**Hand-over note: customer visit, rental firm for rehabilitation equipment**

The customer leases equipment to clinics that treat stroke and spinal patients. They want a treadmill gait trainer with powered legs: it moves the patient's hips and knees through a walking stride while part of the body weight is carried. They would take 100 a year. Each runs eight hours a day under changing staff, then moves to another clinic, so their own fitters must be able to take it apart and rebuild it.

**Patients:** up to 135 kg and 2.0 m tall. Hips 300 to 420 mm wide, hip to knee 350 to 450 mm, knee to ankle 310 to 390 mm. Staff change these settings between patients.

**Walking:** hip from 20° back to 35° forward, knee bent to 70°, belt speed up to 3 km/h. Up to 60 kg of body weight taken off, without jerking the patient at each step.

**Getting on:** most arrive in wheelchairs up to 700 mm wide, from behind. The trainer must lift the whole patient 500 mm out of the chair.

**Room:** 4.2 by 2.4 m of floor, also while a patient is being loaded, under a 3.2 m ceiling. The patient's display may stand outside that area. Floors may not be drilled. Total mass at most 800 kg, display included.

**Supply:** 230 V single phase, 500 W for the trainer, not counting the patient's display. IEC 60601-1 applies.

**Safety:** patient and therapist each need a stop within reach. If the power fails, staff must be able to set a hanging patient down and move the legs by hand.

**Maker:** a sheet-metal and machining shop. It has no tools for injection moulding or casting, and each machine is assembled by hand.

## Design

The patient sets the loads. 135 kg is 1,325 N on the rope or the belt. His leg is about 16% of him, 22 kg with its centre 0.4 m below the hip, so 85 N m when held level. I allow 13 kg for the machine's own leg, another 61 N m or so. The hip therefore sees about 146 N m times the sine of its angle: 84 N m at 35°, but only some 51 N m rms over a stride from 20° back to 35° forward.

## Getting two legs out of a wheelchair's way

The chair comes from behind, which is where the legs have to hang from. I could put each leg on its own post and open them like double doors, but then the line of the two hip axes depends on two hinges and two latches. I hang both legs from one pelvis unit on one gate, so latch play moves them together. The gate is cranked and turns 180° about a pin beside the column, folding back clear of the ramp. Open, it reaches 1.6 m to the right of the belt's middle, which makes the whole 2.15 m wide, but on the way the left grip sweeps 1.5 m out to the left.

Gate and legs weigh about 120 kg with their centre 0.9 m from the pin, which puts some 1,060 N m on the hinge. Its two 6205 bearings are 535 mm apart, so each takes about 2 kN, well within such a bearing. On a floor that leans 1°, the open gate would turn back with up to 1,060 × sin 1° = 18.5 N m, so a sprung pin in the upper hinge plate holds it at its open stop until staff lift the knob. The open legs hang about 1.3 m behind the rear feet. With no floor bolts, base and column (about 480 kg) need their common centre only 0.2 m ahead of those feet. The treadmill's middle lies 0.93 m ahead, so I need no ballast.

The pelvis must follow the patient up and down. A vertical slide on plain bushes is the obvious choice, but the legs' centre is 0.44 m in front of it. With 400 mm between bushes, friction is 2 × 0.15 × 0.44 / 0.4, a third of the hanging weight. A parallelogram with 500 mm links on 16 mm pins turns the same couple into about 14 N at the hip. It swings from 23° below level to 17.5° above, which puts the hip axes 706 to 1,052 mm above the belt. Two 850 N gas springs balance it: with the arms level, 2 × 850 × 0.172 / 0.5 = 585 N at the links' ends. I estimate that they push about 160 N too much at the lower stop and 95 N too little near the top, which is to be tested.

## Torque beside a thigh

A gearmotor across the hip axis would be simplest. A 95 mm servo with an 80 mm gearbox outside the link ends 194 mm from the link's middle. At the widest setting that is 493 mm from the machine's centre, while the handrail's inner face is at 440 mm, and the hip rises past the rail. So the motor lies in the joint's own plane beside a 16 × 10 ball screw and turns the nut by a toothed belt; the screw only travels. The cover's boss then ends at 394 mm. A trapezoidal screw would lock, and staff have to move dead legs by hand. For the same reason the joints have no brake.

All four joints use the same 200 W servo, 0.64 N m rated and 1.9 peak. At the hip, 16 to 32 teeth and a 90 mm lever give 2 × 2π × 90 / 10 = 113:1, so about 60 N m rated and 180 peak after losses, at 150°/s. The knee has 25 to 32 teeth and a 70 mm lever, 56:1, for 30 and 90 N m at 300°/s. A knee that swings 60° in a quarter of a second averages 240°/s and peaks near 380, for which the servo turns at some 3,500 rpm of its 5,000.

The levers don't stay square to the screws. The hip's arm shrinks to 66 mm at 20° back, leaving 44 N m rated and 133 peak against 50 needed. Over the whole stride that amounts to some 55 N m rms at the full lever, close under the rated 60 and based on estimated masses, so the motor's heat has to be worked out with the leg's swing, then measured. The knee's never falls below 52 mm, which leaves 22 N m rated and 67 peak. A heavy lower leg held level takes 8 kg × 0.28 m plus 5 kg × 0.2 m for the machine's, or 32 N m, so the knee can hold it there only briefly. The screw pulls 180 / 0.09 = 2 kN at most, inside its 3 kN load cell. Each pivot runs in two 6004 bearings in 15 mm aluminium side plates, which share that pull.

For length, a milled 37.4 mm bar slides in a 44 mm square tube, with an index hole every 10 mm and a clamp lever. At least 70 mm of bar stays inside. For width, a left- and right-hand screw moves both hips equally from one handwheel and holds by its own friction.

The cuffs come in four sizes, 88 to 176 mm across inside, on 12 mm rods of hardened 42CrMo4. The shortest thigh is the hard case: all 180 N m on one cuff 214 mm below the hip is 841 N, and over a 160 mm offset that gives 841 × 160 / 170 = 790 MPa in the rod's straight part and about 970 inside its bend. The steel yields near 900. The controller therefore caps hip torque at 120 N m, which brings the bend to about 650 MPa. It does so at every length, as it can't sense the setting, and that still leaves more than the 84 N m of a heavy straight leg at 35°. But even the patient's own share of that, 49 N m, can put some 260 MPa in the bend, step after step, so fatigue of the chromed rod must be worked out before release, and a thicker one drawn if it fails.

## Sixty kilograms that must float

A counterweight gives a constant force only at rest. With a 25 mm bob at 1.5 steps a second, 60 kg adds ±67 N. Springs do better if they are soft. The rope passes under a sheave on a sprung carriage, so two springs of 2.9 N/mm feel like 1.45 N/mm at the patient, or ±18 N. Compressed 245 mm, they carry 710 N in the rope, 72 kg. A servo and a 4 mm lead ball screw set them: they push back with 1,420 N, and the drive gives 1,750 N.

Lifting is a separate job. The winch needs 1,325 × 0.05 = 66 N m at the drum, plus the hanger and friction, and gives 100. Its travel is 700 mm, of which springs and buffers take up 100 when the whole patient hangs. A red handle 1.51 m above the floor releases the brake, and a centrifugal brake then holds the descent to 50 mm/s.

The boom, a 120 × 60 × 5 tube in S355, reaches 1.18 m and sees about 30 MPa. The 2 m patient on a 200 mm high belt, with hanger, load cell and rope end above him, sets its height.

## Belt and power

At a friction of 0.2 the belt needs 265 N. The 750 W servo, through 7:1 and 26 to 34 teeth, gives 475 N. At 3.5 km/h the belt draws about 305 W, the legs 60, the therapist's screen 45 and the controls 65: 475 W. The nameplates add up to far more, so the controller limits mean power.

Each of three stop buttons halts all seven drives: one on either handrail's end, since a patient with a paralysed right arm can't reach the right one, and one on the column door by the therapist. The left one's lead runs through the handrail and the gate's upper beam, hangs in a loop for the grip's travel and crosses the hinge in the left leg's loom. The gate switches and the light beam across the belt stop only legs and belt, so the hoist works with the gate open.

## Making and moving a hundred

At this volume I stay with sawn tube, laser-cut and folded sheet, and milled aluminium. The column is one 4 mm S355 sheet folded round the winch, spring unit and switchgear. The leg covers are vacuum-formed ABS with 3° of draft, since a simple form is enough for them. Cuff shells are rolled from 4 mm sheet. Motors, screws, bearings, gas springs and drives are bought. Forming the covers, foaming the pads and sewing the harness are not this shop's trades and still need suppliers.

Assembly runs from base and treadmill to column, then gate, pelvis and legs, each leg built on the bench. For a move the 63 kg ramp unhooks, the boom comes off six M12 screws once its rope and the load cell's lead are drawn out, the gate off its pin and the column off eight M12 screws. Each leg has one loom without a connector on the way, which hangs in a loop at the hinge and under the arms. That leaves no plug at the gate's hinge, but the fitters must free the looms and the base's cables inside the column.

## Check against the brief

The model below doesn't yet have the strap for the hanging patient or the stop button that he needs while the gate is open; both hold up its release, and so does the width that the gate's swing needs.

- **Patient, 135 kg and 2.0 m:** met for hoist torque, 66 N m plus hanger and friction against 100, and for headroom, with his head at 2.20 m and the hanger's underside at 2.36 m; proof load to be tested.
- **Hip width:** met, 254 to 464 mm between the pads. Below about 295 mm the thigh cuffs touch, and the patient takes a smaller size.
- **Leg lengths:** met, 340 to 460 and 300 to 400 mm.
- **Stride:** met for the angles, hip −25° to 40° and knee to 80°; the hip motor's heat is still open. With short thighs, the ankle's cuff rod can meet the pelvis unit when the hip is 25° back and the knee at 80°; no stride goes there, and the controller bars it. The hip can't hold a heavy straight leg at 35° for long, as that takes 84 N m.
- **Speed:** met, 3.5 km/h; the servo's 3,000 rpm would give about 5.
- **Unloading and lift:** met, 72 kg in the rope, hanger and harness included, and 600 mm. Smoothness to be tested.
- **Wheelchair:** met, 800 mm between the kerbs, though wheels that run inside the deck's 560 mm opening drop 15 mm onto the belt. The ramp rises 0.21 m over 2.1 m, or 5.7°, so 155 kg takes 151 N to push; one 0.4 m shorter would stand at 7° and take 185 N, and the room leaves no more than 0.1 m for a longer one. It is still steeper than the usual 1 in 12, so a heavy patient needs two helpers to push, and the buyer has yet to say whether the clinics can spare them.
- **Room:** missed in width while the gate turns. It takes about 4.1 by 2.15 m with the gate open, but the swing sweeps about 4.1 by 3.1 m. The left grip, drawn fully out, adds 0.1 m, so the buyer has to say whether the clinics can keep 3.2 m clear while it turns; if not, the gate must fold another way. The height is met, 2.84 m.
- **Mass and floor:** 675 to 735 kg estimated, to be weighed; no drilling. Tipping with the gate open to be tested.
- **Supply:** 475 W worked out, to be tested. That is only 25 W under the limit, and the isolating transformer's own loss has to be worked out; if the total goes over, the belt must keep to 3 km/h, which saves about 44 W. IEC 60601-1 to be tested.
- **Stops:** met for the therapist on the column door, and for the patient at either hand while the gate is shut. Missed while it is open: the left button swings away with the gate, so a patient with a paralysed right arm has none within reach as he is lifted. A further button must hang from the hanger, with its lead beside the load cell's.
- **Power failure:** lowering is provided, but the gears only run back under 30 kg or more. Up to that much stays on the straps as he sits down, so their adjusters must be shown to open under it, or the winch needs a hand crank. Moving the legs by hand is to be tested.
- **Daily duty, and rebuilding by the customer's fitters:** to be tested, once the cuff rods' fatigue has been worked out.

Safe loading is still missed. The right leg's path crosses the place where the patient hangs, so a helper must hold him forward while the gate closes. A strap from the harness to a post at the front of the deck must take the helper's place; its length and pull have to be worked out, and the gate's passage tried with a dummy.

design.py (build123d, millimetres) builds the pieces and their assembly, and ends with product, the parts list, where each made piece names the folder of its shop programs. Part 1 of 7:

FILE: design.py
"""Gait rehabilitation trainer: two powered legs on a gate, a weight support and a treadmill.

x is forward, y to the patient's left, z up; x = 0 lies under the hip axes.
"""

import math
from collections import defaultdict
from contextlib import contextmanager
from functools import cache

from build123d import *


X, Y, Z = Vector(1, 0, 0), Vector(0, 1, 0), Vector(0, 0, 1)
CUT = Mode.SUBTRACT
CLEAR = {2.5: 2.9, 3: 3.4, 4: 4.5, 5: 5.5, 6: 6.6, 8: 9, 10: 11, 12: 13.5}  # ISO 273 clearance holes
PITCH = {2.5: 0.45, 3: 0.5, 4: 0.7, 5: 0.8, 6: 1, 8: 1.25, 10: 1.5, 12: 1.75}
CAP_HEAD = {2.5: 4.5, 3: 5.5, 4: 7, 5: 8.5, 6: 10, 8: 13, 10: 16, 12: 18}  # ISO 4762
LEAD_IN = 0.5

POSE = {"right": (0, 5), "left": (20, 52)}
HIP_RANGE, KNEE_RANGE = (-25, 40), (0, 80)
TUCKED_HIP = -4  # with the knee fully bent, a long leg's toe sling clears the belt at the lower stop
THIGH, THIGH_RANGE = 440, (340, 460)
CALF, CALF_RANGE = 340, (300, 400)
ARM_SLOPE, ARM_RANGE = -2.5, (-23, 17.5)
HIP_Z, LEG_Y = 1080, 245

# Deck
DECK_X, DECK_LENGTH, DECK_WIDTH, DECK_Z, DECK_T = -260, 1980, 1100, 215, 10
OPENING_X, OPENING_WIDTH = (-655, 535), 560
POST_XS, POST_Y, POST_D = [380 * (k - 2.5) for k in range(6)], 440, 30
SKIRT_Y, SKIRT_T, SKIRT_Z = 530, 2, 30
BELT_Z, BELT_T, BELT_WIDTH = 200, 2, 600

# Base frame and treadmill
FRAME_LENGTH, FRAME_Z, FRAME_H, SIDE_RAIL_W, FRAME_WALL = 1954, 95, 60, 80, 3
CUSHION_XS, CUSHION_Y, CUSHION_H = (440, 95, -250, -595), 322, 23
FOOT_X, FOOT_PAD_T, END_T = 930, 12, 4
BOARD_X, BOARD_WIDTH, BOARD_T = (-640, 510), 684, 20
ROLLER_D, ROLLER_WALL, ROLLER_LENGTH, ROLLER_REACH, HUB_FLANGE, HUB_CIRCLE = 80, 4, 610, 120, 5, 62
ROLLER_Z = BELT_Z - BELT_T - ROLLER_D / 2
ROLLER_XS = (CUSHION_XS[0] + ROLLER_REACH, CUSHION_XS[-1] - ROLLER_REACH)
BRACKET_Y, BRACKET_T, BRACKET_END, AXLE_D, AXLE_ENTRY = 350, 15, 165, 25, 35
BEARING_SEAT, ROLLER_SPACER_L = 51.98, 6  # N7 for a 6205
GUARD_X, GUARD_ZS, GUARD_BEAM = -75, (60, 70), 3  # the light beam lies 135 before the opening's rear edge; the belt stops within 105
BELT_MOTOR, MOTOR_PLATE_Y, MOTOR_PLATE_T, GEARHEAD_HOLES = (660, 92), 290, 10, 25
DRIVE_TEETH, DRIVE_PITCH, DRIVE_BELT_W, DRIVE_PULLEY_W, GEARHEAD_SHAFT = (26, 34), 8, 30, 33, 20
BASE_CABLE_Z, SCREEN_CABLE, BASE_EARTH_X = 165, (390, 120), -1005
BASE_GLANDS = {"Video gland": -90, "Motor gland": -45, "Multiple gland": 0}  # from the column's middle, in its wall and in the right skirt
GLAND_WAYS = [(x, y) for x in (-3.8, 3.8) for y in (-3.8, 3.8)]

# Ramp
RAMP_WIDTH, RAMP_T, RAMP_SLOPE, KERB_H, RAMP_RIBS, RIB, RAMP_FOOT_X = 800, 3, 5.7, 55, range(120, 1700, 300), 40, 1170
HOOK_Y, HOOK_T, HOOK_Z = 300, 6, 160

COLUMN, COLUMN_W, COLUMN_D, COLUMN_T, COLUMN_Z, COLUMN_H = (-1065, -750), 420, 280, 4, 130, 2560
FAIRING_L, FAIRING_W, FAIRING_T, FAIRING_SLOPE = 1160, 250, 1.5, 5.5
COLUMN_LIP, PAD_T, FLANGE_T, OUTRIGGER_X = 45, 20, 15, 140
WEB_Y = COLUMN[1] + COLUMN_D / 2
FOOT_BOLTS = [(x, y) for x in (-135, -45, 45, 135) for y in (-100, 100)]
DOOR_DATUM_Z, DOOR_SLOT_L = 1020, 6.5  # the middle pair of screws locates the door; the others sit in upright slots
DOOR_SCREWS = [(x, z) for x in (-178, 178) for z in (45, 530, DOOR_DATUM_Z, 1720, COLUMN_H - 45)]  # clear of the therapist screen
DOOR_T, FAN_Z, FAN_HOLES, CONTROL_Z = 1.5, 950, 35.75, 1480
GLANDS = {"right loom": (30, 450), "left loom": (-30, 450), "hand control": (120, 1230), **{name: (x, BASE_CABLE_Z - COLUMN_Z) for name, x in BASE_GLANDS.items()}}
INLET_Z, ARM_FLANGE_Z, SCREEN_LEAD_DROP, ARM_FLANGE_BOLTS = 200, 920, 110, [(y, z) for y in (-70, 70) for z in (-40, 40)]
DOOR_STOP, RELEASE_SPOT, RELEASE_PULL, RELEASE_PIN = (120, 1290), (178, 1380), 10, (30, -290, 60)  # a stop at the therapist's desk; the lowering handle by the hand control
BOOM_W, BOOM_H, BOOM_WALL, BOOM_TAIL, BOOM_NOSE = 60, 120, 5, 130, 25
BOOM_BOLTS = [(x, y) for x in (-105, -5, 95) for y in (-50, 50)]
SHEAVE_R, ROPE_D, ROPE_Y, ROPE_ANCHOR_Z, ROPE_SCREWS = 45, 6, -730, 70, [(0, 27), (0, 39)]
FAIRLEAD_D, FAIRLEAD_T, FAIRLEAD_SCREWS = 20, 10, [(0, -17), (0, 17)]
DRUM_R, DRUM_W, WINCH_Z, WINCH_DEPTH, WINCH_BOLTS = 50, 82, 2330, 89, [(x, z) for x in (-35, 35) for z in (-45, 45)]
DRUM_FLANGE_D, DRUM_FLANGE_T, GROOVE_PITCH, GROOVE_TURNS, GROOVE_DEPTH, GROOVE_FLOOR, ROPE_WAY_D = 130, 6, 7, 7, 2, 2, 22
DRUM_X = COLUMN[0] - SHEAVE_R - DRUM_R
HANGER, HOIST_RANGE, BOOM_LEAD = (-95, 0, 2400), (-140, 560), 100  # of the 140 upward, springs and buffers give back 100 under 135 kg
ROPE_RISE = Vector(COLUMN[0] + SHEAVE_R, ROPE_Y)
BOOM_WAY = (Vector(HANGER[:2]) - ROPE_RISE).normalized()
BOOM_REACH = round((Vector(HANGER[:2]) - ROPE_RISE).length, 1)

# Spring unit of the weight support
UNIT_Z, UNIT_H, UNIT_PLATE_T, UNIT_W, UNIT_SCREWS = 1010, 730, 20, 300, (-100, 0, 100)
UNIT_BACK = WEB_Y - COLUMN_T - ROPE_Y
GUIDE_D, GUIDE_X, GUIDE_SEAT, STOP_X = 25, 125, 5, 80
CARRIAGE_Z, CARRIAGE_H, CARRIAGE_W, CARRIAGE_TRAVEL, BUMPER_D, BUMPER_H = 60, 40, 76, 40, 40, 30
SPRING = dict(wire=5, outer=42, active_coils=42, free_length=560, fitted_length=480)
SETTER_Z, SETTER_H, SETTER_RANGE, SETTER_LEAD = CARRIAGE_Z + CARRIAGE_H + SPRING["fitted_length"], 30, (-70, 165), 4
THRUST_H, THRUST_BOLTS = 78, [(x, y) for x in (-20, 20) for y in (-40, 40)]

# Switchgear: width, height, depth and places on the back plane
PLANE_W, PLANE_H, PLANE_T, PLANE_Z, PLANE_GAP = 320, 780, 4, 60, 22
PLANE_STUDS = [(x, z) for x in (-148, 148) for z in (20, 765)]
SWITCHGEAR = {
    "Servo drive": ((40, 150, 130), [(44 * k, 655) for k in range(-3, 4)]),
    "Controller": ((130, 120, 60), [(-85, 475)]),
    "Power supply": ((60, 120, 110), [(125, 475)]),
    "Safety relay": ((23, 100, 115), [(70, 475), (80, 285)]),
    "Contactor": ((45, 80, 85), [(20, 475), (35, 285)]),
    "Link supply": ((90, 60, 110), [(-65, 208)]),
    "Terminal block": ((150, 50, 45), [(-70, 300)]),
    "Brake resistor": ((40, 130, 22), [(125, 290)]),
    "Transformer": ((150, 130, 110), [(60, 105)]),
    "Mains filter": ((55, 90, 40), [(-100, 105)]),
}
GAIT, HOIST = 0, 1  # the two safety relays and contactors
BELT_DRIVE, WINCH_DRIVE, SETTING_DRIVE = 4, 5, 6  # the legs have drives 0 to 3
PLANE_WINDOW, EARTH_STUD, RISER = (0, GLANDS["right loom"][1] - PLANE_Z), (-135, 210), (50, 82)
COLUMN_EARTH_Z, DOOR_EARTH, GATE_EARTH_Y = 300, (-120, 300), -250

# Gate: cranked, so that it folds back behind the column and clears the ramp
HINGE, HINGE_Z, HINGE_POST, HINGE_BLOCK_T, HINGE_GAP, HINGE_PLAY, HINGE_PLATE_T = (-1235, -540), (720, 1230), 80, 20, 3, 0.5, 20
HINGE_SHIMS, SHIM_T = 4, 1  # so many under the gate and as many spare under the pin's cap: they take up 3 either way between the welded plates
GATE_X, GATE_SWING, BEAM_W, BEAM_WALL, UPPER_BEAM_H, BEAM_END, LOWER_BEAM_Z, LOWER_BEAM_END = -1055, 180, 60, 4, 100, 515, 755, 260
LATCH_R, CATCH_R, LATCH_RAMP, GATE_SWITCH_R, GATE_STOP_D, HINGE_ARMS = 250, 185, (20, 9), 215, 30, (275, 220)  # the latch holds the gate shut, the catch holds it open
GATE_STOPS = [(x, -(BEAM_W + GATE_STOP_D) / 2) for x in (150, -95)]
GATE_CLAMP_SPOTS = [(1, -330), (-1, -330), (-1, 100)]  # on the lower beam's front (1) or rear (-1), and along it

# Handrails: the right one stands on the column, the left one swings with the gate
RAIL_Y, RAIL_Z, RAIL_D, RAIL_WALL, RAIL_END, RAIL_STUB_X = 465, 1180, 50, 5.5, -145, -900
RAIL_COLLAR_D, RAIL_COLLAR_L, RAIL_SOCKET, RAIL_LEVER = 62, 95, 55, 26
GRIP_TUBE_D, GRIP_TUBE_WALL, GRIP_START, GRIP_D, GRIP_RANGE, GRIP_KEYWAY = 38, 4, -420, 46, (-175, 100), 1.5
GRIP_RUN, GRIP_RISE, GRIP_BEND_R, GRIP_END, GRIP_BARE = 505, 19, 150, 305, 490
STOP_LEAD_Y = -60  # where the left stop button's lead leaves the gate's upper beam

# Parallelogram
ARM_ROOT, ARM_LENGTH, ARM_SPACING = (-985, 1137), 500, 130
LINK_H, LINK_W, LINK_WALL, LINK_END, LINK_Y, LINK_VENT_X = 50, 30, 2, 22, 150, 280
ARM_PIN_D, ARM_BOSS_D, CHEEK_T, CHEEK_Y = 16, 25, 10, LINK_Y + 1.4
ARM_TIP = (ARM_ROOT[0] + ARM_LENGTH * math.cos(math.radians(ARM_SLOPE)), ARM_ROOT[1] + ARM_LENGTH * math.sin(math.radians(ARM_SLOPE)))
STOP_ROD_D, LOCK_R, LOCK_ANGLE = 20, 80, 15
STOP_ROD_XS = [round((ARM_SPACING / 2 * math.cos(swing) - (LINK_H + STOP_ROD_D) / 2) / abs(math.sin(swing)), 1) for swing in map(math.radians, ARM_RANGE)]
GAS_LUG, GAS_FOOT, GAS_EYE, GAS_TUBE_L, LOOM_CLAMP_X = (170, -50), (10, -447), 23, 210, 195
LOOM_D, LOOP_D, CLAMP_HOLES = 18, 12, 17

# Pelvis unit; x and z are from the hip axis
PELVIS_X, PELVIS_T, PELVIS_Y, PELVIS_Z, END_PLATE_T = -452, 12, 345, (-125, 50), 15
SHAFT_X, SHAFT_ZS, WIDTH_SCREW_Z, WIDTH_LEAD, WIDTH_RANGE = -410, (-100, 25), -52, 4, (-51, 54)
WIDTH_PLAY, WIDTH_FLOAT, WIDTH_WASHER_T, WIDTH_COLLAR_D, WIDTH_COLLAR_L = 0.2, 2, 1, 22, 12  # the right end plate locates the screw, and its left end floats
END_SCREW_ZS, END_DOWEL_ZS, LUG_SCREW_ZS, BRIDGE_GAP, BRIDGE_T = (-113, -5, 38), (-90, 18), (-95, -30, 35), 14, 8
CARRIAGE_X, LEG_BOLT_X, LEG_BOLT_ZS, LEG_DOWEL_ZS, NUT_HOLES = (-436, -345), -364, (-90, -31, 28), (-60, -2), 18
BOX, BOX_Z, HUB_BOARD, HUB_HOLES, HUB_STAND = (140, 76, 92), -28, (110, 60), [(x, y) for x in (-50, 50) for y in (-25, 25)], 8
BOX_SCREWS, BOX_LID, PELVIS_EARTH = (-78, 78), 24, (-100, -75)
PELVIS_CLAMP_Y, CENTRE_SCREW_ZS = 200, (-76, -15)
BACK_X, SOCKET, SOCKET_WALL, SOCKET_TOP, BACK_POST, BACK_POST_FOOT, SPINDLE_Z = -362, 32, 3, 220, 25.4, 20, 365
BACK_LEVER_Z, BACK_TRAVEL, BARREL_D, BARREL_L, QUILL_D, QUILL_L, QUILL_X = 203, 50, 30, 166, 22, 168, -282
BARREL_TRAVEL, BARREL_KEYWAY, QUILL_KEYWAY = 100, 1.5, 2.5  # with the crank, the pad comes from 293 to 93 behind the hip axes
BACK_PAD, BACK_PLATE_T, CUSHION_T, PAD_BLOCK, PAD_BLOCK_T, QUILL_CIRCLE = (160, 290, 35), 6, 33, 44, 16, 42
WHEEL_D, WHEEL_TURN, FLAT, DOWEL_D = 110, 45, 0.5, 5

# Legs: x forward, y up and z across, from the joint's axis in the link's middle plane
BAR, TUBE, TUBE_WALL, TUBE_R, HUB_R = 37.4, 44, 3, 4, 26
THIGH_BAR_END, SHANK_BAR_END, THIGH_TUBE, SHANK_TUBE = 310, 350, (55, 222), (-5, 120)  # 70 or more of a bar stays in its tube
BAR_BEVEL, BAR_TIP, SLIDE_PAD_D, SLIDE_PAD_SEAT, SLIDE_PAD_Z, SHOE_D, SHOE_T = 1.2, 28, 10, 3, 12, 14, 3
COLLAR, COLLAR_H, INDEX_D, INDEX_PITCH, SIGHT_HOLE_X = 62, 40, 6, 10, 62
PLATE_IN, PLATE_T, PIVOT_D, CAP_CIRCLE, CAP_D = 31, 15, 20, 64, 72
PLATE_OUT = PLATE_IN + PLATE_T
CLEVIS, CLEVIS_PIN_D, LUG_R = 17, 10, 14
HIP_LEVER, HIP_TRUNNION, HIP_TEETH = (90, -112), (-188, -68), 16  # radius and angle of the lever
KNEE_LEVER, KNEE_TRUNNION, KNEE_TEETH = (70, 30), (85, 200), 25
HIP_POSTS, KNEE_POSTS = [(-62, 27), (-275, 20)], [(140, 290), (57, 280)]  # the first of each carries the loop's clamp
CLAMP_POST, SADDLE_X, SADDLE_HOLES, SADDLE_T, LOOP_SLEEVE_D, LOOP_RISE = ((-7, 18), 15), 11, 13.5, 1.5, 16, 15
HIP_FIXINGS, KNEE_FIXINGS = [(-315, -90), (-110, 30), (-120, -88)], [(87, 310), (108, 120), (42, -28)]
HIP_TOP, GUARD_AT, GUARD_L, GUARD_T = 42, -315, 58, 2
YOKE_Y, YOKE_H, YOKE_BOLTS, YOKE_SCREWS = 112, 56, [(55, -17), (55, 17)], [(x, y) for x in (-14, 14) for y in (-17, 17)]
YOKE_DOWELS, PLATE_DOWEL = [(70, -14), (70, 14)], (6, 24)
HIP_ANCHOR, HIP_EARTH, KNEE_EARTH = (-235, 29), (-205, 29), (88, 112)  # M8 for the pelvis strap on the inner plate, M4 for earth lugs on the outer ones
SENSOR_D, SENSOR_CIRCLE, SENSOR_Z, MAGNET_Z, HOLDER_D, HOLDER_L = 48, 42, 56, 53.5, 14, 9.5

# Actuator: x along the screw toward the rod end, y toward the motor
HOUSING, HOUSING_L, MOTOR_Y, MOTOR_FACE, MOTOR_CIRCLE = 60, 36, 63.5, -10, 70
SCREW_D, SCREW_LEAD, NUT_D, NUT_L, NUT_FLANGE, NUT_CIRCLE, NUT_X, NUT_TEETH = 16, 10, 28, 47, 48, 38, 30, 32
SLEEVE_D, SLEEVE_END, PULLEY_X, PULLEY_HUB, PULLEY_W, TOOTH = 35, -51, -18, 8, 17, 5
ROD_END_L, ROD_END_HEAD, ROD_END_BALL, CELL_L, JAM_NUT, BUFFER_T, STOP_NUT_FLATS = 30, (27, 10.5), (15, 14), 40, 5, 6, 24
SCREW_START = ROD_END_L + CELL_L + JAM_NUT
HIP_SCREW_L, KNEE_SCREW_L, KNEE_SPACER_L = 156, 196, 45

# Covers: outlines at the seam, and the raised panels
SEAM, COVER_FACE, COVER_PANEL, COVER_BOSS, DRAFT = 23, 33, 44, 72, 3
HIP_BOSS_R, KNEE_BOSS_R, KNEE_BLEND = (54, 49), (60, 49), 3
OUTER_WALL, INNER_WALL, SEAM_GAP, SEAL_T, SEAL_W = 2.2, 2, 0.6, 4, 3
HIP_BACK = [(-272, 55, 25), (-338, -25, 25), (-338, -116, 20), (-28, -116, 95)]  # the front edge falls back, clear of the shortest thigh at full extension
HIP_SKIN = [*HIP_BACK, (14, -28, 20), (10, 55, 15)]
HIP_PANEL = [(-255, 22, 16), (-294, -24, 16), (-294, -75, 12), (-76, -75, 12), (-76, 22, 12)]
HIP_INNER_SKIN = [*HIP_BACK, (-1, -56, 6), (54, -54, 50), (54, 55, 54)]
KNEE_SKIN = [(33, 70, 20), (33, 340, 78), (202, 340, 85), (202, 167, 300), (88, -76, 45), (-68, -76, 72), (-68, 70, 66)]
KNEE_PANEL = [(62, 296, 36), (172, 296, 50), (174, 170, 200), (112, 20, 20), (52, 56, 16), (62, 130, 100)]
HIP_LOOM_X, LOOP_Z, LOOP_SLOPE, LOOP_BEND_R, KNEE_SLEEVE_L = -296, 12, 34, 40, 70
LOOP_OUT, LOOP_IN = (32, HIP_POSTS[0][1] + LOOP_RISE), (185, KNEE_POSTS[0][1] + LOOP_RISE)
HIP_PAD_AT = (-62, -22)

# Cuffs and foot lifters; a cuff's size is the radius inside its liner
CUFF_ROD_D, CUFF_ROD_Z, CUFF_ROD_X, CUFF_ROD_R, CUFF_Z, CUFF_DROP, CUFF_RING_H = 12, 33, (-125, 28), 25, -127, 14, 30
CUFFS = {"Large": 88, "Thigh": 72, "Calf": 60, "Ankle": 44}  # a heavy patient takes each one size up
CUFF_H, LINER_T, CUFF_T, STRAP_T, STEM_L, STEM_HEAD, STEM_SCREWS = 60, 10, 4, 2, 76, (32, 8), (-10, 10)
SHELL_WRAP, LINER_WRAP, LINER_LIP, CUFF_STRAP_W, STRAP_TAIL, HOOK_SHIFT, CUFF_RIVETS = 180, 200, 5, 50, 20, 1.8, (-13, 13)
STRAP_ROOT, RIVET_ANGLE, LOOP_END, HOOK_END_ANGLE = 116, 102, -45, 35  # from the front
SHORT_STEM_L = STEM_L + CUFFS["Thigh"] - CUFFS["Large"]
SPARE_CUFFS = ("Large", "Large", "Ankle", "Ankle")  # a narrow patient takes the smallest size at calf and ankle
RACK_Z, RACK_T, RACK_XS = 1370, 8, [55 + 80 * k for k in range(len(SPARE_CUFFS))]  # behind the column, for the pairs that aren't in use
CALF_CUFF_Y, ANKLE_CUFF_Y = -163, 30
LIFTER_Y, LIFTER_L, LIFTER_D, LIFTER_X, LIFTER_SPREAD, LIFTER_SPIGOT = -110, 165, 22, 146, 40, (16, 24)
LOOP_DROP, COIL_L, EYE_R, SLING_H = 95, 70, 9, 80

# Harness
VEST = [(145, 20), (145, 129), (70, 172), (-70, 172), (-145, 129)]
VEST_Z, VEST_H, VEST_T, WEBBING, STRAP_LAP, STRAP_ALONG = 1220, 290, 5, 38, 125, 36
BUCKLE_BODY, BUCKLE_TAILS, BUCKLE_T, CHEST_BUCKLE_ZS, REAR_BUCKLE_Z, SIDE_SOCKET, ADJUSTER_Y = 34, (176, 44), 10, (130, 195, 260), 75, (25, 105), (-74, -38)
GROIN_Y, GROIN_DROP, GROIN_LAP, GROIN_BUCKLE_Z, GROIN_BUCKLE_L, LOOP_TAIL = 50, 245, 100, -5, 65, 95
PELVIS_STRAP_DROP, PELVIS_STRAP_SWING, PELVIS_STRAP_RUN = 125, 60, 90
ANCHOR_D, ANCHOR_STAND, ANCHOR_T, ANCHOR_PLAY, ANCHOR_DROP = 12, 6, 4, 1, 30
HANGER_H, HANGER_L, HOOK_D, HOOK_R, SNAP_WIRE, SNAP_DROP, TERMINAL_L = 50, 280, 16, 24, 7, 70, 60
HANGER_CELL, HANGER_TAP, KEEPER, KEEPER_T = (20, 50, 64), 18, (24, 22, 20), 2

# Screens
STAND, STAND_TURN, STAND_Z, STAND_H, STAND_T, CASTOR_H = (1713, 926), -34.5, 100, 22, 3, 97
STAND_BEAM, STAND_TONGUE = ((-520, 520), (-220, -50)), ((-230, 230), (-50, 460))
PEDESTAL, TV, TV_Z, VESA = (630, 150, 1250), (1340, 770, 45), 1740, 400
BEAM_CASTORS, TONGUE_CASTORS = [(x, -170) for x in (-470, 470)], [(x, 400) for x in (-165, 165)]
MONITOR_Y, MONITOR_Z, TRAY_Z, TRAY_T, SCREEN_ARM_D, SCREEN_ARM_WALL = -1130, 1520, 1190, 4, 38, 2.5

STEEL, SHEET, SHAFT_STEEL, STAINLESS = "mild steel S235", "steel DC01", "hardened shaft steel", "stainless steel 304"
ALU, ALU_SHEET, ALU_TUBE = "aluminium 6061-T6", "aluminium 5052-H32", "aluminium 6063-T6"
WHITE, GREY, BLACK = "#ecebe6 paint", "#8e9194 paint", "#1e1f22 paint"
SILVER, BRIGHT, ZINC = "aluminium", "stainless steel", "zinc steel"
CLOTH, PLASTIC, RUBBER = "#1b1c20 fabric", "black plastic", "black rubber"


# ---------------------------------------------------------------- features

PIECES, SHAPES = {}, {}


def listed(entry):
    """Enters the piece of a function make_<piece> in the parts list, and builds it once."""

    def enter(function):
        name = function.__name__[5:].replace("_", " ").capitalize()
        PIECES[name] = entry if "bought" in entry else {"folder": function.__name__[5:], **entry}
        SHAPES[name] = cache(function)
        return SHAPES[name]

    return enter


def made(material, finish, **more):
    return listed({"material": material, "finish": finish, **more})


def bought(name, material=None, finish=None, grams=None, **more):
    given = {"material": material, "finish": finish, "grams": grams}
    return listed({"bought": name, **{key: value for key, value in given.items() if value}, **more})


def thread(d, start, end, male=False, pitch=None):
    return {"male": male, "d": d, "pitch": pitch or PITCH[d], "from": list(start), "to": list(end)}


def both(size):
    return (-size / 2, size / 2)


def polar(radius, angle):
    return (radius * math.cos(math.radians(angle)), radius * math.sin(math.radians(angle)))


def circle_of(d, count, start=45):
    return [polar(d / 2, start + 360 * k / count) for k in range(count)]


def block(xs, ys, zs, mode=Mode.ADD):
    """A box between two values on each axis."""
    with Locations(tuple(sum(span) / 2 for span in (xs, ys, zs))):
        Box(*(abs(span[1] - span[0]) for span in (xs, ys, zs)), mode=mode)


def rounds(starts, way, d, length, mode=Mode.ADD):
    """Cylinders from each start along a way."""
    with Locations(*[Plane(Vector(start), z_dir=way) for start in starts]):
        Cylinder(d / 2, length, align=(Align.CENTER, Align.CENTER, Align.MIN), mode=mode)


def holes(starts, way, d, depth, counterbore=None, countersink=None):
    """Holes from each start along a way; a counterbore is (d, depth), a countersink its d at 90 degrees."""
    rounds(starts, way, d, depth, CUT)
    if counterbore:
        rounds(starts, way, *counterbore, CUT)
    if countersink:
        with Locations(*[Plane(Vector(start), z_dir=way) for start in starts]):
            Cone(countersink / 2, d / 2, (countersink - d) / 2, align=(Align.CENTER, Align.CENTER, Align.MIN), mode=CUT)


def seat(starts, way, d, depth):
    """Bores with a lead-in."""
    holes(starts, way, d, depth, countersink=d + 2 * LEAD_IN)


def outline(corners, plane=Plane.XY, inset=0.0):
    """A face from corners (x, y) or (x, y, radius), drawn inset inside them."""
    points = [Vector(corner[0], corner[1]) for corner in corners]
    hand = math.copysign(1, sum(a.cross(b).Z for a, b in zip(points, points[1:] + points[:1])))
    runs = []
    for k, corner in enumerate(corners):
        a, b = (points[k] - points[k - 1]).normalized(), (points[(k + 1) % len(points)] - points[k]).normalized()
        turn = math.atan2(a.cross(b).Z, a.dot(b))
        left = Vector(-(a + b).Y, (a + b).X).normalized()
        tip = points[k] + left * (hand * inset / math.cos(turn / 2))
        radius = corner[2] - inset * hand * math.copysign(1, turn) if len(corner) > 2 else 0
        back = radius * math.tan(abs(turn) / 2)
        runs.append((tip - a * back, tip + left * math.copysign(radius / math.cos(turn / 2) - radius, turn), tip + b * back))
    edges = []
    for (start, middle, end), (following, _, _) in zip(runs, runs[1:] + runs[:1]):
        if (end - start).length > 1e-6:
            edges.append(Edge.make_three_point_arc(start, middle, end))
        if (following - end).length > 1e-6:
            edges.append(Edge.make_line(end, following))
    return plane * Face(Wire(edges))


def oblong(xs, ys, radius=0):
    """The corners of a rectangle."""
    return [(x, y, radius) for x, y in ((xs[0], ys[0]), (xs[1], ys[0]), (xs[1], ys[1]), (xs[0], ys[1]))]


def slab(corners, span, plane=Plane.XY, mode=Mode.ADD):
    """An outline extruded between two heights over its plane."""
    extrude(outline(corners, plane.offset(span[0])), span[1] - span[0], dir=plane.z_dir, mode=mode)


def spun(profile, plane=Plane.XY, mode=Mode.ADD):
    """A closed profile of (diameter, z) or (diameter, z, chamfer), revolved about the plane's normal."""
    points, corners = [Vector(row[0] / 2, row[1]) for row in profile], []
    for k, row in enumerate(profile):
        near = (points[k - 1], points[(k + 1) % len(points)]) if len(row) > 2 else ()
        corners += [tuple(points[k] + (other - points[k]).normalized() * row[2])[:2] for other in near] or [tuple(points[k])[:2]]
    revolve(plane * outline(corners, Plane.XZ), Axis(plane.origin, plane.z_dir), mode=mode)


def ring(bore, outside, span, edge=0.3):
    spun([(bore, span[0], edge), (outside, span[0], edge), (outside, span[1], edge), (bore, span[1], edge)])


def hexagon(flats, span, mode=Mode.ADD):
    slab(circle_of(flats / math.cos(math.pi / 6), 6, 0), span, mode=mode)


def box_tube(width, height, wall, span, radius=None):
    """A hollow section along x."""
    radius = radius or 2 * wall
    slab(oblong(both(width), both(height), radius), span, Plane.YZ)
    slab(oblong(both(width - 2 * wall), both(height - 2 * wall), radius - wall), span, Plane.YZ, CUT)


def folded(path, thickness, radius, span, plane=Plane.XY):
    """Sheet that lies to the left of a path; a corner (x, y, radius) has an inside radius of its own."""
    points = [Vector(point[:2]) for point in path]
    ways = [(b - a).normalized() for a, b in zip(points, points[1:])]
    near, far = [], []
    for k, point in enumerate(points):
        a, b = ways[max(k - 1, 0)], ways[min(k, len(ways) - 1)]
        left, turn = Vector(-(a + b).Y, (a + b).X).normalized(), a.cross(b).Z
        other = point + left * (thickness / left.dot(Vector(-a.Y, a.X)))
        inside = path[k][2] if len(path[k]) > 2 else radius
        near.append((point.X, point.Y, (inside + thickness * (turn > 0)) * (abs(turn) > 1e-6)))
        far.append((other.X, other.Y, (inside + thickness * (turn < 0)) * (abs(turn) > 1e-6)))
    slab(near + far[::-1], span, plane)


def arc_strip(radius, thickness, height, middle, angle):
    """A strip rolled about y, over an angle about the direction middle (0 is +x)."""
    plane = Plane.XY.rotated((0, middle - angle / 2, 0))
    revolve(outline(oblong((radius, radius + thickness), both(height)), plane), Axis.Y, angle)


def bent(d, wall, run, angle, radius, tail, start=0):
    """Rod or tube along x from start to run, bent toward +y, then straight for tail."""
    turn = math.radians(angle)
    middle, end = [Vector(run + radius * math.sin(a), radius * (1 - math.cos(a))) for a in (turn / 2, turn)]
    path = Wire([Edge.make_line((start, 0), (run, 0)), Edge.make_three_point_arc((run, 0), middle, end), Edge.make_line(end, end + Vector(polar(tail, angle)))])
    plane = Plane.YZ.offset(start)
    sweep(Face(Wire.make_circle(d / 2, plane), [Wire.make_circle(d / 2 - wall, plane)] if wall else []), path)


def mirrored(shape):
    with BuildPart() as part:
        add(shape)
        mirror(about=Plane.XY, mode=Mode.REPLACE)
    return part.part


def plain_ring(bore, outside, length, edge=0.3):
    with BuildPart() as part:
        ring(bore, outside, (0, length), edge)
    return part.part


def plain_plate(corners, thickness, *patterns):
    """A flat plate with through holes: each pattern is (d, places)."""
    with BuildPart() as part:
        slab(corners, (0, thickness))
        for d, places in patterns:
            holes(places, Z, d, thickness)
    return part.part


def tapped_shaft(d, length, tap, depth):
    with BuildPart() as part:
        spun([(0, depth), (tap, depth), (tap, 0), (d, 0, LEAD_IN), (d, length, LEAD_IN), (tap, length), (tap, length - depth), (0, length - depth)])
    return part.part


# ---------------------------------------------------------------- standard parts

SCREW_KINDS = {"Cap screw": "ISO4762", "Button screw": "ISO7380", "Sunk screw": "ISO10642", "Set screw": "ISO4026"}


@cache
def make_screw(kind, d, length):
    with BuildPart() as part:
        tip = [(0, -length), (d, -length, 0.1 * d)]
        head, top = {
            "Cap screw": ([(d, 0), (CAP_HEAD[d], 0), (CAP_HEAD[d], d, 0.1 * d)], d),
            "Button screw": ([(d, 0), (1.75 * d, 0), (1.75 * d, 0.1 * d), (1.4 * d, 0.38 * d), (0.8 * d, 0.55 * d)], 0.55 * d),
            "Sunk screw": ([(d, -0.62 * d), (2.24 * d, 0)], 0),
            "Set screw": ([(d, 0)], 0),
        }[kind]
        spun(tip + head + [(0, top)])
        hexagon({"Cap screw": 0.8, "Set screw": 0.5}.get(kind, 0.6) * d, (top - 0.4 * d, top), CUT)
    return part.part


def nut(d, flats, height):
    with BuildPart() as part:
        hexagon(flats, (0, height))
        holes([(0, 0, 0)], Z, d, height)
    return part.part


def bearing_ring(bore, outside, width, outer):
    race = round(bore + 0.32 * (outside - bore), 1)
    return plain_ring(race + 0.6, outside, width) if outer else plain_ring(bore, race, width)


def flanged_bush(bore, outside, length, flange):
    """Its flange, 1 thick, stands on z = 0."""
    with BuildPart() as part:
        spun([(bore, -length), (outside, -length, 0.3), (outside, 0), (flange, 0), (flange, 1), (bore, 1, 0.3)])
    return part.part


def slotted_nut(d, outside, height):
    with BuildPart() as part:
        spun([(d, 0), (outside - 6, 0), (outside, 2), (outside, height, 0.5), (d, height)])
        with PolarLocations(outside / 2, 4):
            Box(4, 5, 2 * height, mode=CUT)
    return part.part


HTD = {5: (0.57, 3), 8: (0.69, 5)}  # for each pitch: the pitch line over the pulley's teeth, and the width of a groove


def pulley_radius(teeth, pitch=TOOTH):
    """Over the teeth of an HTD pulley."""
    return round(teeth * pitch / (2 * math.pi) - HTD[pitch][0], 2)


KEYS = {11: (4, 1.5), 20: (6, 2.5)}  # DIN 6885: width, and height over the shaft


def key(shaft, span):
    """A parallel key along z, on the shaft's -x side."""
    width, proud = KEYS[shaft]
    block((-shaft / 2 - proud, 0), both(width - 0.02), span)


def keyway(bore, span):
    width, proud = KEYS[bore]
    block((-bore / 2 - proud - 0.3, 0), both(width), span, CUT)


def pulley(teeth, bore, hub_d, width=PULLEY_W, flanges=False, pitch=TOOTH):
    """Its hub stands on z = 0, with a set screw along +x; a motor's pulley has a keyway."""
    radius, top = pulley_radius(teeth, pitch), PULLEY_HUB + width
    with BuildPart() as part:
        rounds([(0, 0, PULLEY_HUB)], Z, 2 * radius, width)
        holes([(*spot, PULLEY_HUB) for spot in circle_of(2 * radius - 1, teeth, 180 / teeth)], Z, HTD[pitch][1], width)
        spun([(0, 0), (min(hub_d, bore + 3.5), 0), (min(hub_d, bore + 3.5), 1), (hub_d, 1.01), (hub_d, PULLEY_HUB), (0, PULLEY_HUB)])
        if flanges:
            rounds([(0, 0, PULLEY_HUB), (0, 0, top - 0.8)], Z, 2 * radius + 5, 0.8)
        holes([(0, 0, 0)], Z, bore, top)
        holes([(0, 0, PULLEY_HUB / 2 + 0.5)], X, 4, hub_d)
        if bore in KEYS:
            keyway(bore, (0, top))
    return part.part


def band(first, second, distance, thickness, span):
    """An endless belt on two wheels of these radii, the second along +x."""
    lean = math.degrees(math.acos((first - second) / distance))
    with BuildPart() as part:
        for more, mode in ((thickness, Mode.ADD), (0, CUT)):
            a, b = Vector(polar(first + more, lean)), Vector(polar(second + more, lean)) + X * distance
            c, d = Vector(b.X, -b.Y), Vector(a.X, -a.Y)
            rim = [Edge.make_line(a, b), Edge.make_three_point_arc(b, X * (distance + second + more), c), Edge.make_line(c, d), Edge.make_three_point_arc(d, -X * (first + more), a)]
            extrude(Plane.XY.offset(span[0]) * Face(Wire(rim)), span[1] - span[0], dir=Z, mode=mode)
    return part.part


def servo_stator(length):
    """A 60 mm servo frame: pilot 50, four holes on 70; the shaft points to +z."""
    with BuildPart() as part:
        slab(oblong(both(HOUSING), both(HOUSING), 4), (-7, 0))
        waist = [(x * a, y * b) for x, y, order in ((1, 1, 1), (-1, 1, -1), (-1, -1, 1), (1, -1, -1)) for a, b in ((30, 19.5), (19.5, 19.5), (19.5, 30))[::order]]
        slab(waist, (18 - length, -7))
        rounds([(0, 0, -length)], Z, 54, 18)
        rounds([(0, 0, 0)], Z, 49.98, 3)
        for z in (-length + 22, -length + 44):  # encoder and power sockets
            block((-9, 9), (30, 39), (z, z + 15))
        holes(circle_of(MOTOR_CIRCLE, 4), -Z, CLEAR[5], 7)
        holes([(0, 0, 3)], -Z, 11.2, 11)
        holes([(0, 0, -8)], -Z, 28.4, length - 28)
    return part.part


def servo_rotor(length):
    with BuildPart() as part:
        spun([(0, 20.2 - length), (28, 20.2 - length), (28, -8.2), (11, -8.2), (11, 30, LEAD_IN), (0, 30)])
        key(11, (10, 28))
    return part.part


def ball_nut():
    """DIN 69051 flange nut for a 16 screw; the flange stands on z = 0."""
    with BuildPart() as part:
        spun([(SCREW_D + 0.1, 10 - NUT_L), (NUT_D - 0.03, 10 - NUT_L, LEAD_IN), (NUT_D - 0.03, 0), (NUT_FLANGE, 0), (NUT_FLANGE, 10, LEAD_IN), (SCREW_D + 0.1, 10)])
        holes(circle_of(NUT_CIRCLE, 4), Z, CLEAR[4], 10)
    return part.part


def plunger_body(d, length, flats, pin):
    """An index plunger: its collar bears on z = 0."""
    with BuildPart() as part:
        rounds([(0, 0, -length)], Z, d, length + d)
        hexagon(flats, (0, d / 2))
        holes([(0, 0, -length)], Z, pin + 0.1, length + d)
    return part.part


def plunger_pin(d, reach, pin, knob):
    with BuildPart() as part:
        spun([(0, -reach), (pin, -reach, LEAD_IN), (pin, d), (0.6 * knob, d), (0.6 * knob, d + 5), (knob, d + 8), (knob, d + 13), (0.7 * knob, d + 16), (0, d + 17)])
    return part.part


def handwheel(bore, crank):
    """Its hub stands on z = 0, with a set screw along +y; the handle stands out from a disc or lies folded in a spoke."""
    with BuildPart() as part:
        with Locations((0, 0, 17)):
            Torus(WHEEL_D / 2 - 7, 7)
        rounds([(0, 0, 0)], Z, 28, 22)
        if crank:
            rounds([(0, 0, 14)], Z, WHEEL_D - 14, 7)
            spun([(0, 20), (12, 20), (12, 26), (19, 32), (21, 74, 3), (0, 74)], Plane((WHEEL_D / 2 - 14, 0, 0)))
        else:
            slab(oblong(both(WHEEL_D - 14), both(24), 4), (13, 21))
            rounds([(-WHEEL_D / 2 + 16, 0, 21)], X, 15, 62)
        holes([(0, 0, 0)], Z, bore, 18)
        holes([(0, 0, 6)], Y, 5, 14)
    return part.part


def clamp_screw(head):
    """M6 x 16, its tip on z = 0."""
    with BuildPart() as part:
        spun([(0, 0), (6, 0, 0.6), (6, 16), (11, 16), (13, 22), (13, 34, 1.5), (0, 34)])
        if head == "lever":
            slab([(0, 24), (45, 33, 2), (45, 39, 2), (0, 32)], both(8), Plane.XZ)
        else:
            rounds([(*spot, 24) for spot in circle_of(19, 5, 0)], Z, 11, 11)
    return part.part


def e_clip(groove, outside, thickness):
    with BuildPart() as part:
        rounds([(0, 0, 0)], Z, outside, thickness)
        holes([(0, 0, 0)], Z, groove, thickness)
        block((0, outside), both(0.82 * groove), (0, thickness), CUT)
    return part.part


@bought("BEARING 6004")
def make_pivot_bearing_inner():
    return bearing_ring(PIVOT_D, 42, 12, False)


@bought("BEARING 6004")
def make_pivot_bearing_outer():
    return bearing_ring(PIVOT_D, 42, 12, True)


@bought("BEARING 6205")
def make_large_bearing_inner():
    return bearing_ring(AXLE_D, 52, 15, False)


@bought("BEARING 6205")
def make_large_bearing_outer():
    return bearing_ring(AXLE_D, 52, 15, True)


@bought("angular contact ball bearing 71807-2RS, 35 x 47 x 7", "bearing steel 100Cr6", "steel", 11)
def make_sleeve_bearing_inner():
    return bearing_ring(SLEEVE_D, 47, 7, False)


@bought("angular contact ball bearing 71807-2RS, 35 x 47 x 7", "bearing steel 100Cr6", "steel", 18)
def make_sleeve_bearing_outer():
    return bearing_ring(SLEEVE_D, 47, 7, True)


@bought("angular contact ball bearing 7201, 12 x 32 x 10", "bearing steel 100Cr6", "steel", 11)
def make_thrust_bearing_inner():
    return bearing_ring(12, 32, 10, False)


@bought("angular contact ball bearing 7201, 12 x 32 x 10", "bearing steel 100Cr6", "steel", 26)
def make_thrust_bearing_outer():
    return bearing_ring(12, 32, 10, True)


@bought("plain bush 25 x 32 x 30, oiled bronze", "sintered bronze", "bronze")
def make_guide_bush():
    return plain_ring(GUIDE_D + 0.06, 32, 30, LEAD_IN)


@bought("flanged plain bush 10 x 14 x 10, oiled bronze", "sintered bronze", "bronze")
def make_trunnion_bush():
    return flanged_bush(10.04, 14, 10, 19)


@bought("flanged plain bush 12 x 16 x 15, oiled bronze", "sintered bronze", "bronze")
def make_screw_bush():
    return flanged_bush(12.05, 16, END_PLATE_T, 22)


@bought("flanged plain bush 16 x 18 x 28, PTFE-lined bronze", "phosphor bronze", "bronze")
def make_arm_bush():
    return flanged_bush(ARM_PIN_D + 0.05, 18, 28, 24)


def dowel(d, length):
    with BuildPart() as part:
        spun([(0, 0), (d, 0, LEAD_IN), (d, length, LEAD_IN), (0, length)])
    return part.part


@bought("ISO2338 10x20")
def make_trunnion_pin():
    return dowel(10, 20)


@bought("ISO2338 5x24")
def make_end_dowel():
    return dowel(DOWEL_D, 24)


@bought("ISO2338 5x36")
def make_lifter_pin():
    return dowel(DOWEL_D, 36)


@bought("pull-out dowel ISO 8735, 6 x 24", "steel C45", "steel")
def make_plate_dowel():
    return dowel(*PLATE_DOWEL)


@bought("ISO7089 M4")
def make_motor_washer():
    return plain_ring(4.3, 9, 0.8, 0.05)


@bought("ISO4035 M12")
def make_foot_nut():
    return nut(12, 18, 6)


@bought("ISO4035 M12")
def make_terminal_nut():
    return nut(12, 18, 6)


@bought("ISO4035 M10")
def make_jam_nut():
    return nut(10, 16, JAM_NUT)


def nylon_insert_nut(d, flats, height, overall):
    with BuildPart() as part:
        add(nut(d, flats, height))
        spun([(d, height), (0.94 * flats, height), (0.94 * flats, overall, 0.1 * d), (d, overall)])
    return part.part


@bought("ISO7040 M12")
def make_axle_nut():
    return nylon_insert_nut(12, 18, 10.8, 14.4)


@bought("ISO7040 M8")
def make_flange_nut():
    return nylon_insert_nut(8, 13, 6.8, 9.2)


@bought("ISO10511 M4")
def make_earth_nut():
    return nylon_insert_nut(4, 7, 3.2, 5)


@bought("thin nut M20 x 1.5", STEEL, ZINC, threads=[thread(20, (0, 0, 0), (0, 0, 10), pitch=1.5)])
def make_plunger_nut():
    return nut(20, 30, 10)


@bought("ISO4035 M12x1")
def make_switch_nut():
    return nut(12, 18, 6)


@bought("DIN6799 8")
def make_clevis_clip():
    return e_clip(8, 16, 1)


@bought("locknut KM4, M20 x 1", "steel C45", "blackened steel", threads=[thread(PIVOT_D, (0, 0, 0), (0, 0, 6), pitch=1)])
def make_pivot_nut():
    return slotted_nut(PIVOT_D, 32, 6)


@bought("locknut KM7, M35 x 1.5", "steel C45", "blackened steel", threads=[thread(SLEEVE_D, (0, 0, 0), (0, 0, 8), pitch=1.5)])
def make_sleeve_nut():
    return slotted_nut(SLEEVE_D, 52, 8)


@bought("locknut KM1, M12 x 1", "steel C45", "blackened steel", threads=[thread(12, (0, 0, 0), (0, 0, 6), pitch=1)])
def make_thrust_nut():
    return slotted_nut(12, 22, 6)


@bought("adjustable clamp lever M6 x 16", "zinc", PLASTIC, 28, threads=[thread(6, (0, 0, 16), (0, 0, 0), True)])
def make_clamp_lever():
    return clamp_screw("lever")


@bought("star knob M6 x 16", "PA6", PLASTIC, 16, threads=[thread(6, (0, 0, 16), (0, 0, 0), True)])
def make_star_knob():
    return clamp_screw("star")


@bought("spring index plunger M12 x 1.5, pin 6", STAINLESS, BRIGHT, 16, threads=[thread(12, (0, 0, 0), (0, 0, -8), True, 1.5)])
def make_index_plunger():
    return plunger_body(12, 8, 14, INDEX_D)


@bought("spring index plunger M12 x 1.5, pin 6", STAINLESS, "#3a3835 plastic", 14)
def make_index_pin():
    return plunger_pin(12, 17.5, INDEX_D, 24)


@bought("spring index plunger M20 x 1.5 with rest position, pin 10", STAINLESS, BRIGHT, 90, threads=[thread(20, (0, 0, 0), (0, 0, -20), True, 1.5)])
def make_lock_plunger():
    return plunger_body(20, 20, 24, 10)


@bought("spring index plunger M20 x 1.5 with rest position, pin 10", STAINLESS, PLASTIC, 50)
def make_lock_pin():
    return plunger_pin(20, 31, 10, 33)


LATCH = "spring index plunger M20 x 1.5 without rest position, pin 10, with a 24 V switch that is shut when the pin is fully out"


@bought(LATCH, STAINLESS, BRIGHT, 100, threads=[thread(20, (0, 0, 0), (0, 0, -20), True, 1.5)])
def make_latch_plunger():
    with BuildPart() as part:
        add(plunger_body(20, 20, 24, 10))
        rounds([(0, -8, 15)], -Y, 7, 10)
    return part.part


@bought(LATCH, STAINLESS, PLASTIC, 50)
def make_latch_pin():
    return plunger_pin(20, 31, 10, 33)


CATCH = "spring index plunger M20 x 1.5 without rest position, pin 10"


@bought(CATCH, STAINLESS, BRIGHT, 90, threads=[thread(20, (0, 0, 0), (0, 0, -20), True, 1.5)])
def make_catch_plunger():
    return plunger_body(20, 20, 24, 10)


@bought(CATCH, STAINLESS, PLASTIC, 50)
def make_catch_pin():
    return plunger_pin(20, 31, 10, 33)


@bought("gland nut M25 x 1.5", "PA6", PLASTIC, 3, threads=[thread(25, (0, 0, 0), (0, 0, 5), pitch=1.5)])
def make_gland_nut():
    return nut(25, 32, 5)


def large_gland(seal):
    return bought(f"cable gland M25 x 1.5, {seal}", "PA6", PLASTIC, 18, threads=[thread(25, (0, 0, 0), (0, 0, -8), True, 1.5)])

def gland_body(bore, ways=((0, 0),)):
    with BuildPart() as part:
        spun([(0, -8), (25, -8), (25, 6), (31, 6), (31, 20), (25, 26), (0, 26)])
        hexagon(30, (0, 5))
        holes([(*spot, -8) for spot in ways], Z, bore, 34)
    return part.part


@large_gland("for cables of 13 to 18")
def make_gland():
    return gland_body(LOOM_D + 0.5)


@large_gland("for cables of 9 to 13")
def make_motor_gland():
    return gland_body(12.2)


@large_gland("with a reducing seal for cables of 5 to 9")
def make_video_gland():
    return gland_body(7.2)


@large_gland("with a four-hole seal for cables of 3 to 5, and blanking pins")
def make_multiple_gland():
    return gland_body(5.1, GLAND_WAYS)


@bought("cable gland M16 x 1.5, for cables of 4.5 to 10", "PA6", PLASTIC, 6, threads=[thread(16, (0, 0, 0), (0, 0, -8), True, 1.5)])
def make_small_gland():
    with BuildPart() as part:
        spun([(0, -8), (16, -8), (16, 5), (21, 5), (21, 17), (16, 22), (0, 22)])
        hexagon(20, (0, 4))
        holes([(0, 0, -8)], Z, 7.2, 30)
    return part.part


@bought("conduit clamp 18, two screws", "PA6", PLASTIC, 20)
def make_loom_clamp():
    with BuildPart() as part:
        slab([(-22, 0), (22, 0), (22, 10, 2), (12, 10), (12, 27, 10), (-12, 27, 10), (-12, 10), (-22, 10, 2)], both(24), Plane.YZ)
        holes([(-12, 0, 14)], X, LOOM_D + 0.5, 24)
        holes([(0, y, 0) for y in both(2 * CLAMP_HOLES)], Z, CLEAR[4], 10)
    return part.part


# ---------------------------------------------------------------- base and treadmill

FRAME_MID, POST_TOP = FRAME_Z - FRAME_H / 2, DECK_Z - DECK_T - SKIRT_T
BOARD_Z = BELT_Z - BELT_T - BOARD_T
OUTRIGGER_L = -(COLUMN[1] - COLUMN_D / 2 - 5) - POST_Y - SIDE_RAIL_W / 2
DRIVE_DISTANCE = math.dist(BELT_MOTOR, (ROLLER_XS[0], ROLLER_Z))
HUB_FACE = ROLLER_LENGTH / 2 + HUB_FLANGE


@made(STEEL, GREY)
def make_side_rail():
    with BuildPart() as part:
        box_tube(SIDE_RAIL_W, FRAME_H, FRAME_WALL, both(FRAME_LENGTH))
        holes([(x, 0, -FRAME_H / 2) for x in both(2 * FOOT_X)], Z, 14, FRAME_WALL)
        holes([(BASE_EARTH_X - DECK_X, 0, FRAME_H / 2)], -Z, 4, FRAME_WALL)
    return part.part


@made(STEEL, GREY)
def make_cross_member():
    with BuildPart() as part:
        box_tube(FRAME_H, FRAME_H, FRAME_WALL, both(2 * POST_Y - SIDE_RAIL_W))
        holes([(0, 0, -FRAME_H / 2)], Z, 6.6, FRAME_WALL)  # vent
    return part.part


@made(STEEL, GREY)
def make_outrigger():
    with BuildPart() as part:
        box_tube(FRAME_H, FRAME_H, 4, (0, OUTRIGGER_L))
        holes([(OUTRIGGER_L - 40, 0, -FRAME_H / 2)], Z, 14, 4)
    return part.part


@made(STEEL, GREY)
def make_foot_pad():
    return plain_plate(oblong(both(60), both(42), 4), FOOT_PAD_T, (12, [(0, 0)]))


@bought("levelling foot M12 x 40, pad 60", STEEL, ZINC, 170, threads=[thread(12, (0, 0, 14), (0, 0, 54), True)])
def make_levelling_foot():
    with BuildPart() as part:
        spun([(0, 0), (60, 0), (60, 5), (22, 10), (12, 10), (12, 54, 1), (0, 54)])
        hexagon(17, (10, 14))
    return part.part


def welded_post(height, tap):
    with BuildPart() as part:
        spun([(0, 0), (POST_D, 0), (POST_D, height, LEAD_IN), (tap, height), (tap, height - 26), (0, height - 26)])
    return part.part


@made(STEEL, GREY)
def make_deck_post():
    return welded_post(POST_TOP - FRAME_Z, 10)


@made(STEEL, GREY)
def make_cushion_post():
    return welded_post(BOARD_Z - CUSHION_H - FRAME_Z, 8)


@bought("rubber bobbin 30 x 23, M8 male and female", "rubber NR", RUBBER, 40, threads=[thread(8, (0, 0, 0), (0, 0, -18), True), thread(8, (0, 0, CUSHION_H), (0, 0, CUSHION_H - 12))])
def make_cushion():
    with BuildPart() as part:
        spun([(0, -18), (8, -18, 0.8), (8, 0), (30, 0), (27, CUSHION_H / 2), (30, CUSHION_H), (8, CUSHION_H), (8, CUSHION_H - 12), (0, CUSHION_H - 12)])
    return part.part


@made("phenolic laminate", "#3b3028 plastic")
def make_running_board():
    with BuildPart() as part:
        slab(oblong(BOARD_X, both(BOARD_WIDTH), 10), (0, BOARD_T))
        holes([(x, y, BOARD_T) for x in CUSHION_XS for y in both(2 * CUSHION_Y)], -Z, CLEAR[8], BOARD_T, countersink=17.92)
    return part.part


@made(STEEL, GREY)
def make_roller_bracket():  # the roller drops into the slot's open end, and the tension bolt draws it out along the slot
    half, axis, arm = FRAME_H / 2, ROLLER_Z - FRAME_Z, GUARD_X - 13
    slot, entry = AXLE_D / 2 + 0.25, ROLLER_REACH - AXLE_ENTRY
    with BuildPart() as part:
        slab([(-half + 8, 0), (half, 0), (half, -50), (60, -50, 8), (BRACKET_END, 35, 8), (BRACKET_END, 90, 8), (arm, 90, 8), (arm, 48, 8), (-half + 8, 30, 8)], both(BRACKET_T))
        slab([(entry - slot, 91), (entry - slot, axis - slot, slot), (ROLLER_REACH + 23, axis - slot, slot), (ROLLER_REACH + 23, axis + slot, slot), (entry + slot, axis + slot, 4), (entry + slot, 91)],
             both(BRACKET_T), mode=CUT)
        holes([(BRACKET_END, axis, 0)], -X, CLEAR[8], BRACKET_END - ROLLER_REACH)
        holes([(GUARD_X, z, BRACKET_T / 2) for z in GUARD_ZS], -Z, 4, BRACKET_T)
    return part.part


@made(STEEL, ZINC)
def make_roller_tube():
    with BuildPart() as part:
        rounds([(0, 0, -ROLLER_LENGTH / 2)], Z, ROLLER_D, ROLLER_LENGTH)
        holes([(0, 0, -ROLLER_LENGTH / 2)], Z, ROLLER_D - 2 * ROLLER_WALL, ROLLER_LENGTH)
    return part.part


@made(STEEL, ZINC)
def make_roller_hub():  # the 6205's outer ring turns under the belt's pull, so it is pressed in
    spigot = ROLLER_D - 2 * ROLLER_WALL - 0.5
    with BuildPart() as part:
        spun([(44, -28), (spigot, -28, 1), (spigot, -HUB_FLANGE), (ROLLER_D, -HUB_FLANGE), (ROLLER_D, 0, LEAD_IN), (BEARING_SEAT, 0, LEAD_IN), (BEARING_SEAT, -15), (44, -15)])
        holes(circle_of(HUB_CIRCLE, 4), -Z, 4, 12)
    return part.part


@made(SHAFT_STEEL, "steel")
def make_roller_axle():
    end = BRACKET_Y + BRACKET_T + 4
    with BuildPart() as part:
        spun([(0, -end), (AXLE_D, -end, 1), (AXLE_D, end, 1), (0, end)])
        holes([(AXLE_D / 2, 0, z) for z in both(2 * BRACKET_Y + BRACKET_T)], -X, 8, AXLE_D)
    return part.part


@made(ALU, SILVER)
def make_roller_spacer():  # a collar on the axle is set against it; the welded brackets stand well clear
    return plain_ring(AXLE_D + 0.3, 33, ROLLER_SPACER_L)


@bought("treadmill belt 600 x 2800 x 2, PVC on polyester", "PVC", "#3c3d40 rubber", 4000, flexible=True)
def make_running_belt():
    return band(ROLLER_D / 2, ROLLER_D / 2, ROLLER_XS[0] - ROLLER_XS[1], BELT_T, both(BELT_WIDTH))


DRIVE_RADII = [pulley_radius(teeth, DRIVE_PITCH) for teeth in DRIVE_TEETH]


@bought("timing pulley HTD 8M-30, 34 teeth, bolt-on", ALU, SILVER)
def make_roller_pulley():
    with BuildPart() as part:
        rounds([(0, 0, 0)], Z, 2 * DRIVE_RADII[1], DRIVE_PULLEY_W)
        holes(circle_of(2 * DRIVE_RADII[1] - 1, DRIVE_TEETH[1], 0), Z, HTD[DRIVE_PITCH][1], DRIVE_PULLEY_W)
        holes([(0, 0, 0)], Z, 53, DRIVE_PULLEY_W)
        holes([(*spot, DRIVE_PULLEY_W) for spot in circle_of(HUB_CIRCLE, 4)], -Z, CLEAR[4], DRIVE_PULLEY_W, (7.5, DRIVE_PULLEY_W - 17))
    return part.part


@bought("timing pulley HTD 8M-30, 26 teeth, bore 20 with keyway", "steel C45", "steel", threads=[thread(4, (10, 0, 4.5), (16, 0, 4.5))])
def make_belt_motor_pulley():
    return pulley(DRIVE_TEETH[0], GEARHEAD_SHAFT, 32, DRIVE_PULLEY_W, True, DRIVE_PITCH)


@bought("timing belt HTD 480-8M-30, high-power grade", "rubber CR", RUBBER, flexible=True)
def make_roller_belt():  # on 12 teeth it carries 245 N in the heaviest walk, 440 N at the rated torque and 1320 N at the peak
    return band(*DRIVE_RADII, DRIVE_DISTANCE, 2.6, both(DRIVE_BELT_W))


BELT_MOTOR_NAME = "AC servo gear motor 230 V 750 W, 2.39 N m, 3000 rpm, planetary gearhead 7:1"
GEARHEAD_SPOTS = [(x, y) for x in both(2 * GEARHEAD_HOLES) for y in both(2 * GEARHEAD_HOLES)]


@bought(BELT_MOTOR_NAME, ALU, BLACK, 3700, threads=[thread(6, (*spot, 0), (*spot, -14)) for spot in GEARHEAD_SPOTS])
def make_belt_motor():
    with BuildPart() as part:
        slab(oblong(both(80), both(80), 10), (-200, -70))
        rounds([(0, 0, -70)], Z, 80, 70)
        rounds([(0, 0, -225)], Z, 66, 25)
        rounds([(0, 0, 0)], Z, 40, 3)
        block((-12, 12), (40, 52), (-190, -150))
        holes(GEARHEAD_SPOTS, -Z, 6, 14)
        holes([(0, 0, 3)], -Z, GEARHEAD_SHAFT + 0.2, 11)
        holes([(0, 0, -8)], -Z, 36.4, 180)
    return part.part


@bought(BELT_MOTOR_NAME, "steel C45", "steel", 800)
def make_belt_motor_shaft():
    with BuildPart() as part:
        spun([(0, -187.8), (36, -187.8), (36, -8.2), (GEARHEAD_SHAFT, -8.2), (GEARHEAD_SHAFT, 50, LEAD_IN), (0, 50)])
        key(GEARHEAD_SHAFT, (15, 47))
    return part.part


@made(STEEL, GREY)
def make_motor_plate():
    rear, front = CUSHION_XS[0] + FRAME_H / 2 - BELT_MOTOR[0], DECK_X + FRAME_LENGTH / 2 - BELT_MOTOR[0]
    with BuildPart() as part:
        slab([(rear, -48), (front, -48), (front, 45), (-42, 45, 10), (-60, -5, 10), (rear, -5)], (0, MOTOR_PLATE_T))
        for (x, y), width in [((0, 0), 41)] + [(spot, 7) for spot in GEARHEAD_SPOTS]:  # slots tension the belt
            slab(oblong((x - width / 2 - 2, x + width / 2 + 2), (y - width / 2, y + width / 2), width / 2), (0, MOTOR_PLATE_T), mode=CUT)
    return part.part


TRAY_X = (CUSHION_XS[0] + FRAME_H / 2, DECK_X + FRAME_LENGTH / 2)


@made(SHEET, GREY)
def make_drive_tray():  # keeps fingers from the motor's belt
    with BuildPart() as part:
        slab(oblong(TRAY_X, both(2 * POST_Y - SIDE_RAIL_W)), (0, SKIRT_T))
        for y in range(0, 200, 20):  # air for the motor
            slab(oblong((BELT_MOTOR[0] - 90, BELT_MOTOR[0] + 20), (y - 3, y + 3), 3), (0, SKIRT_T), mode=CUT)
    return part.part
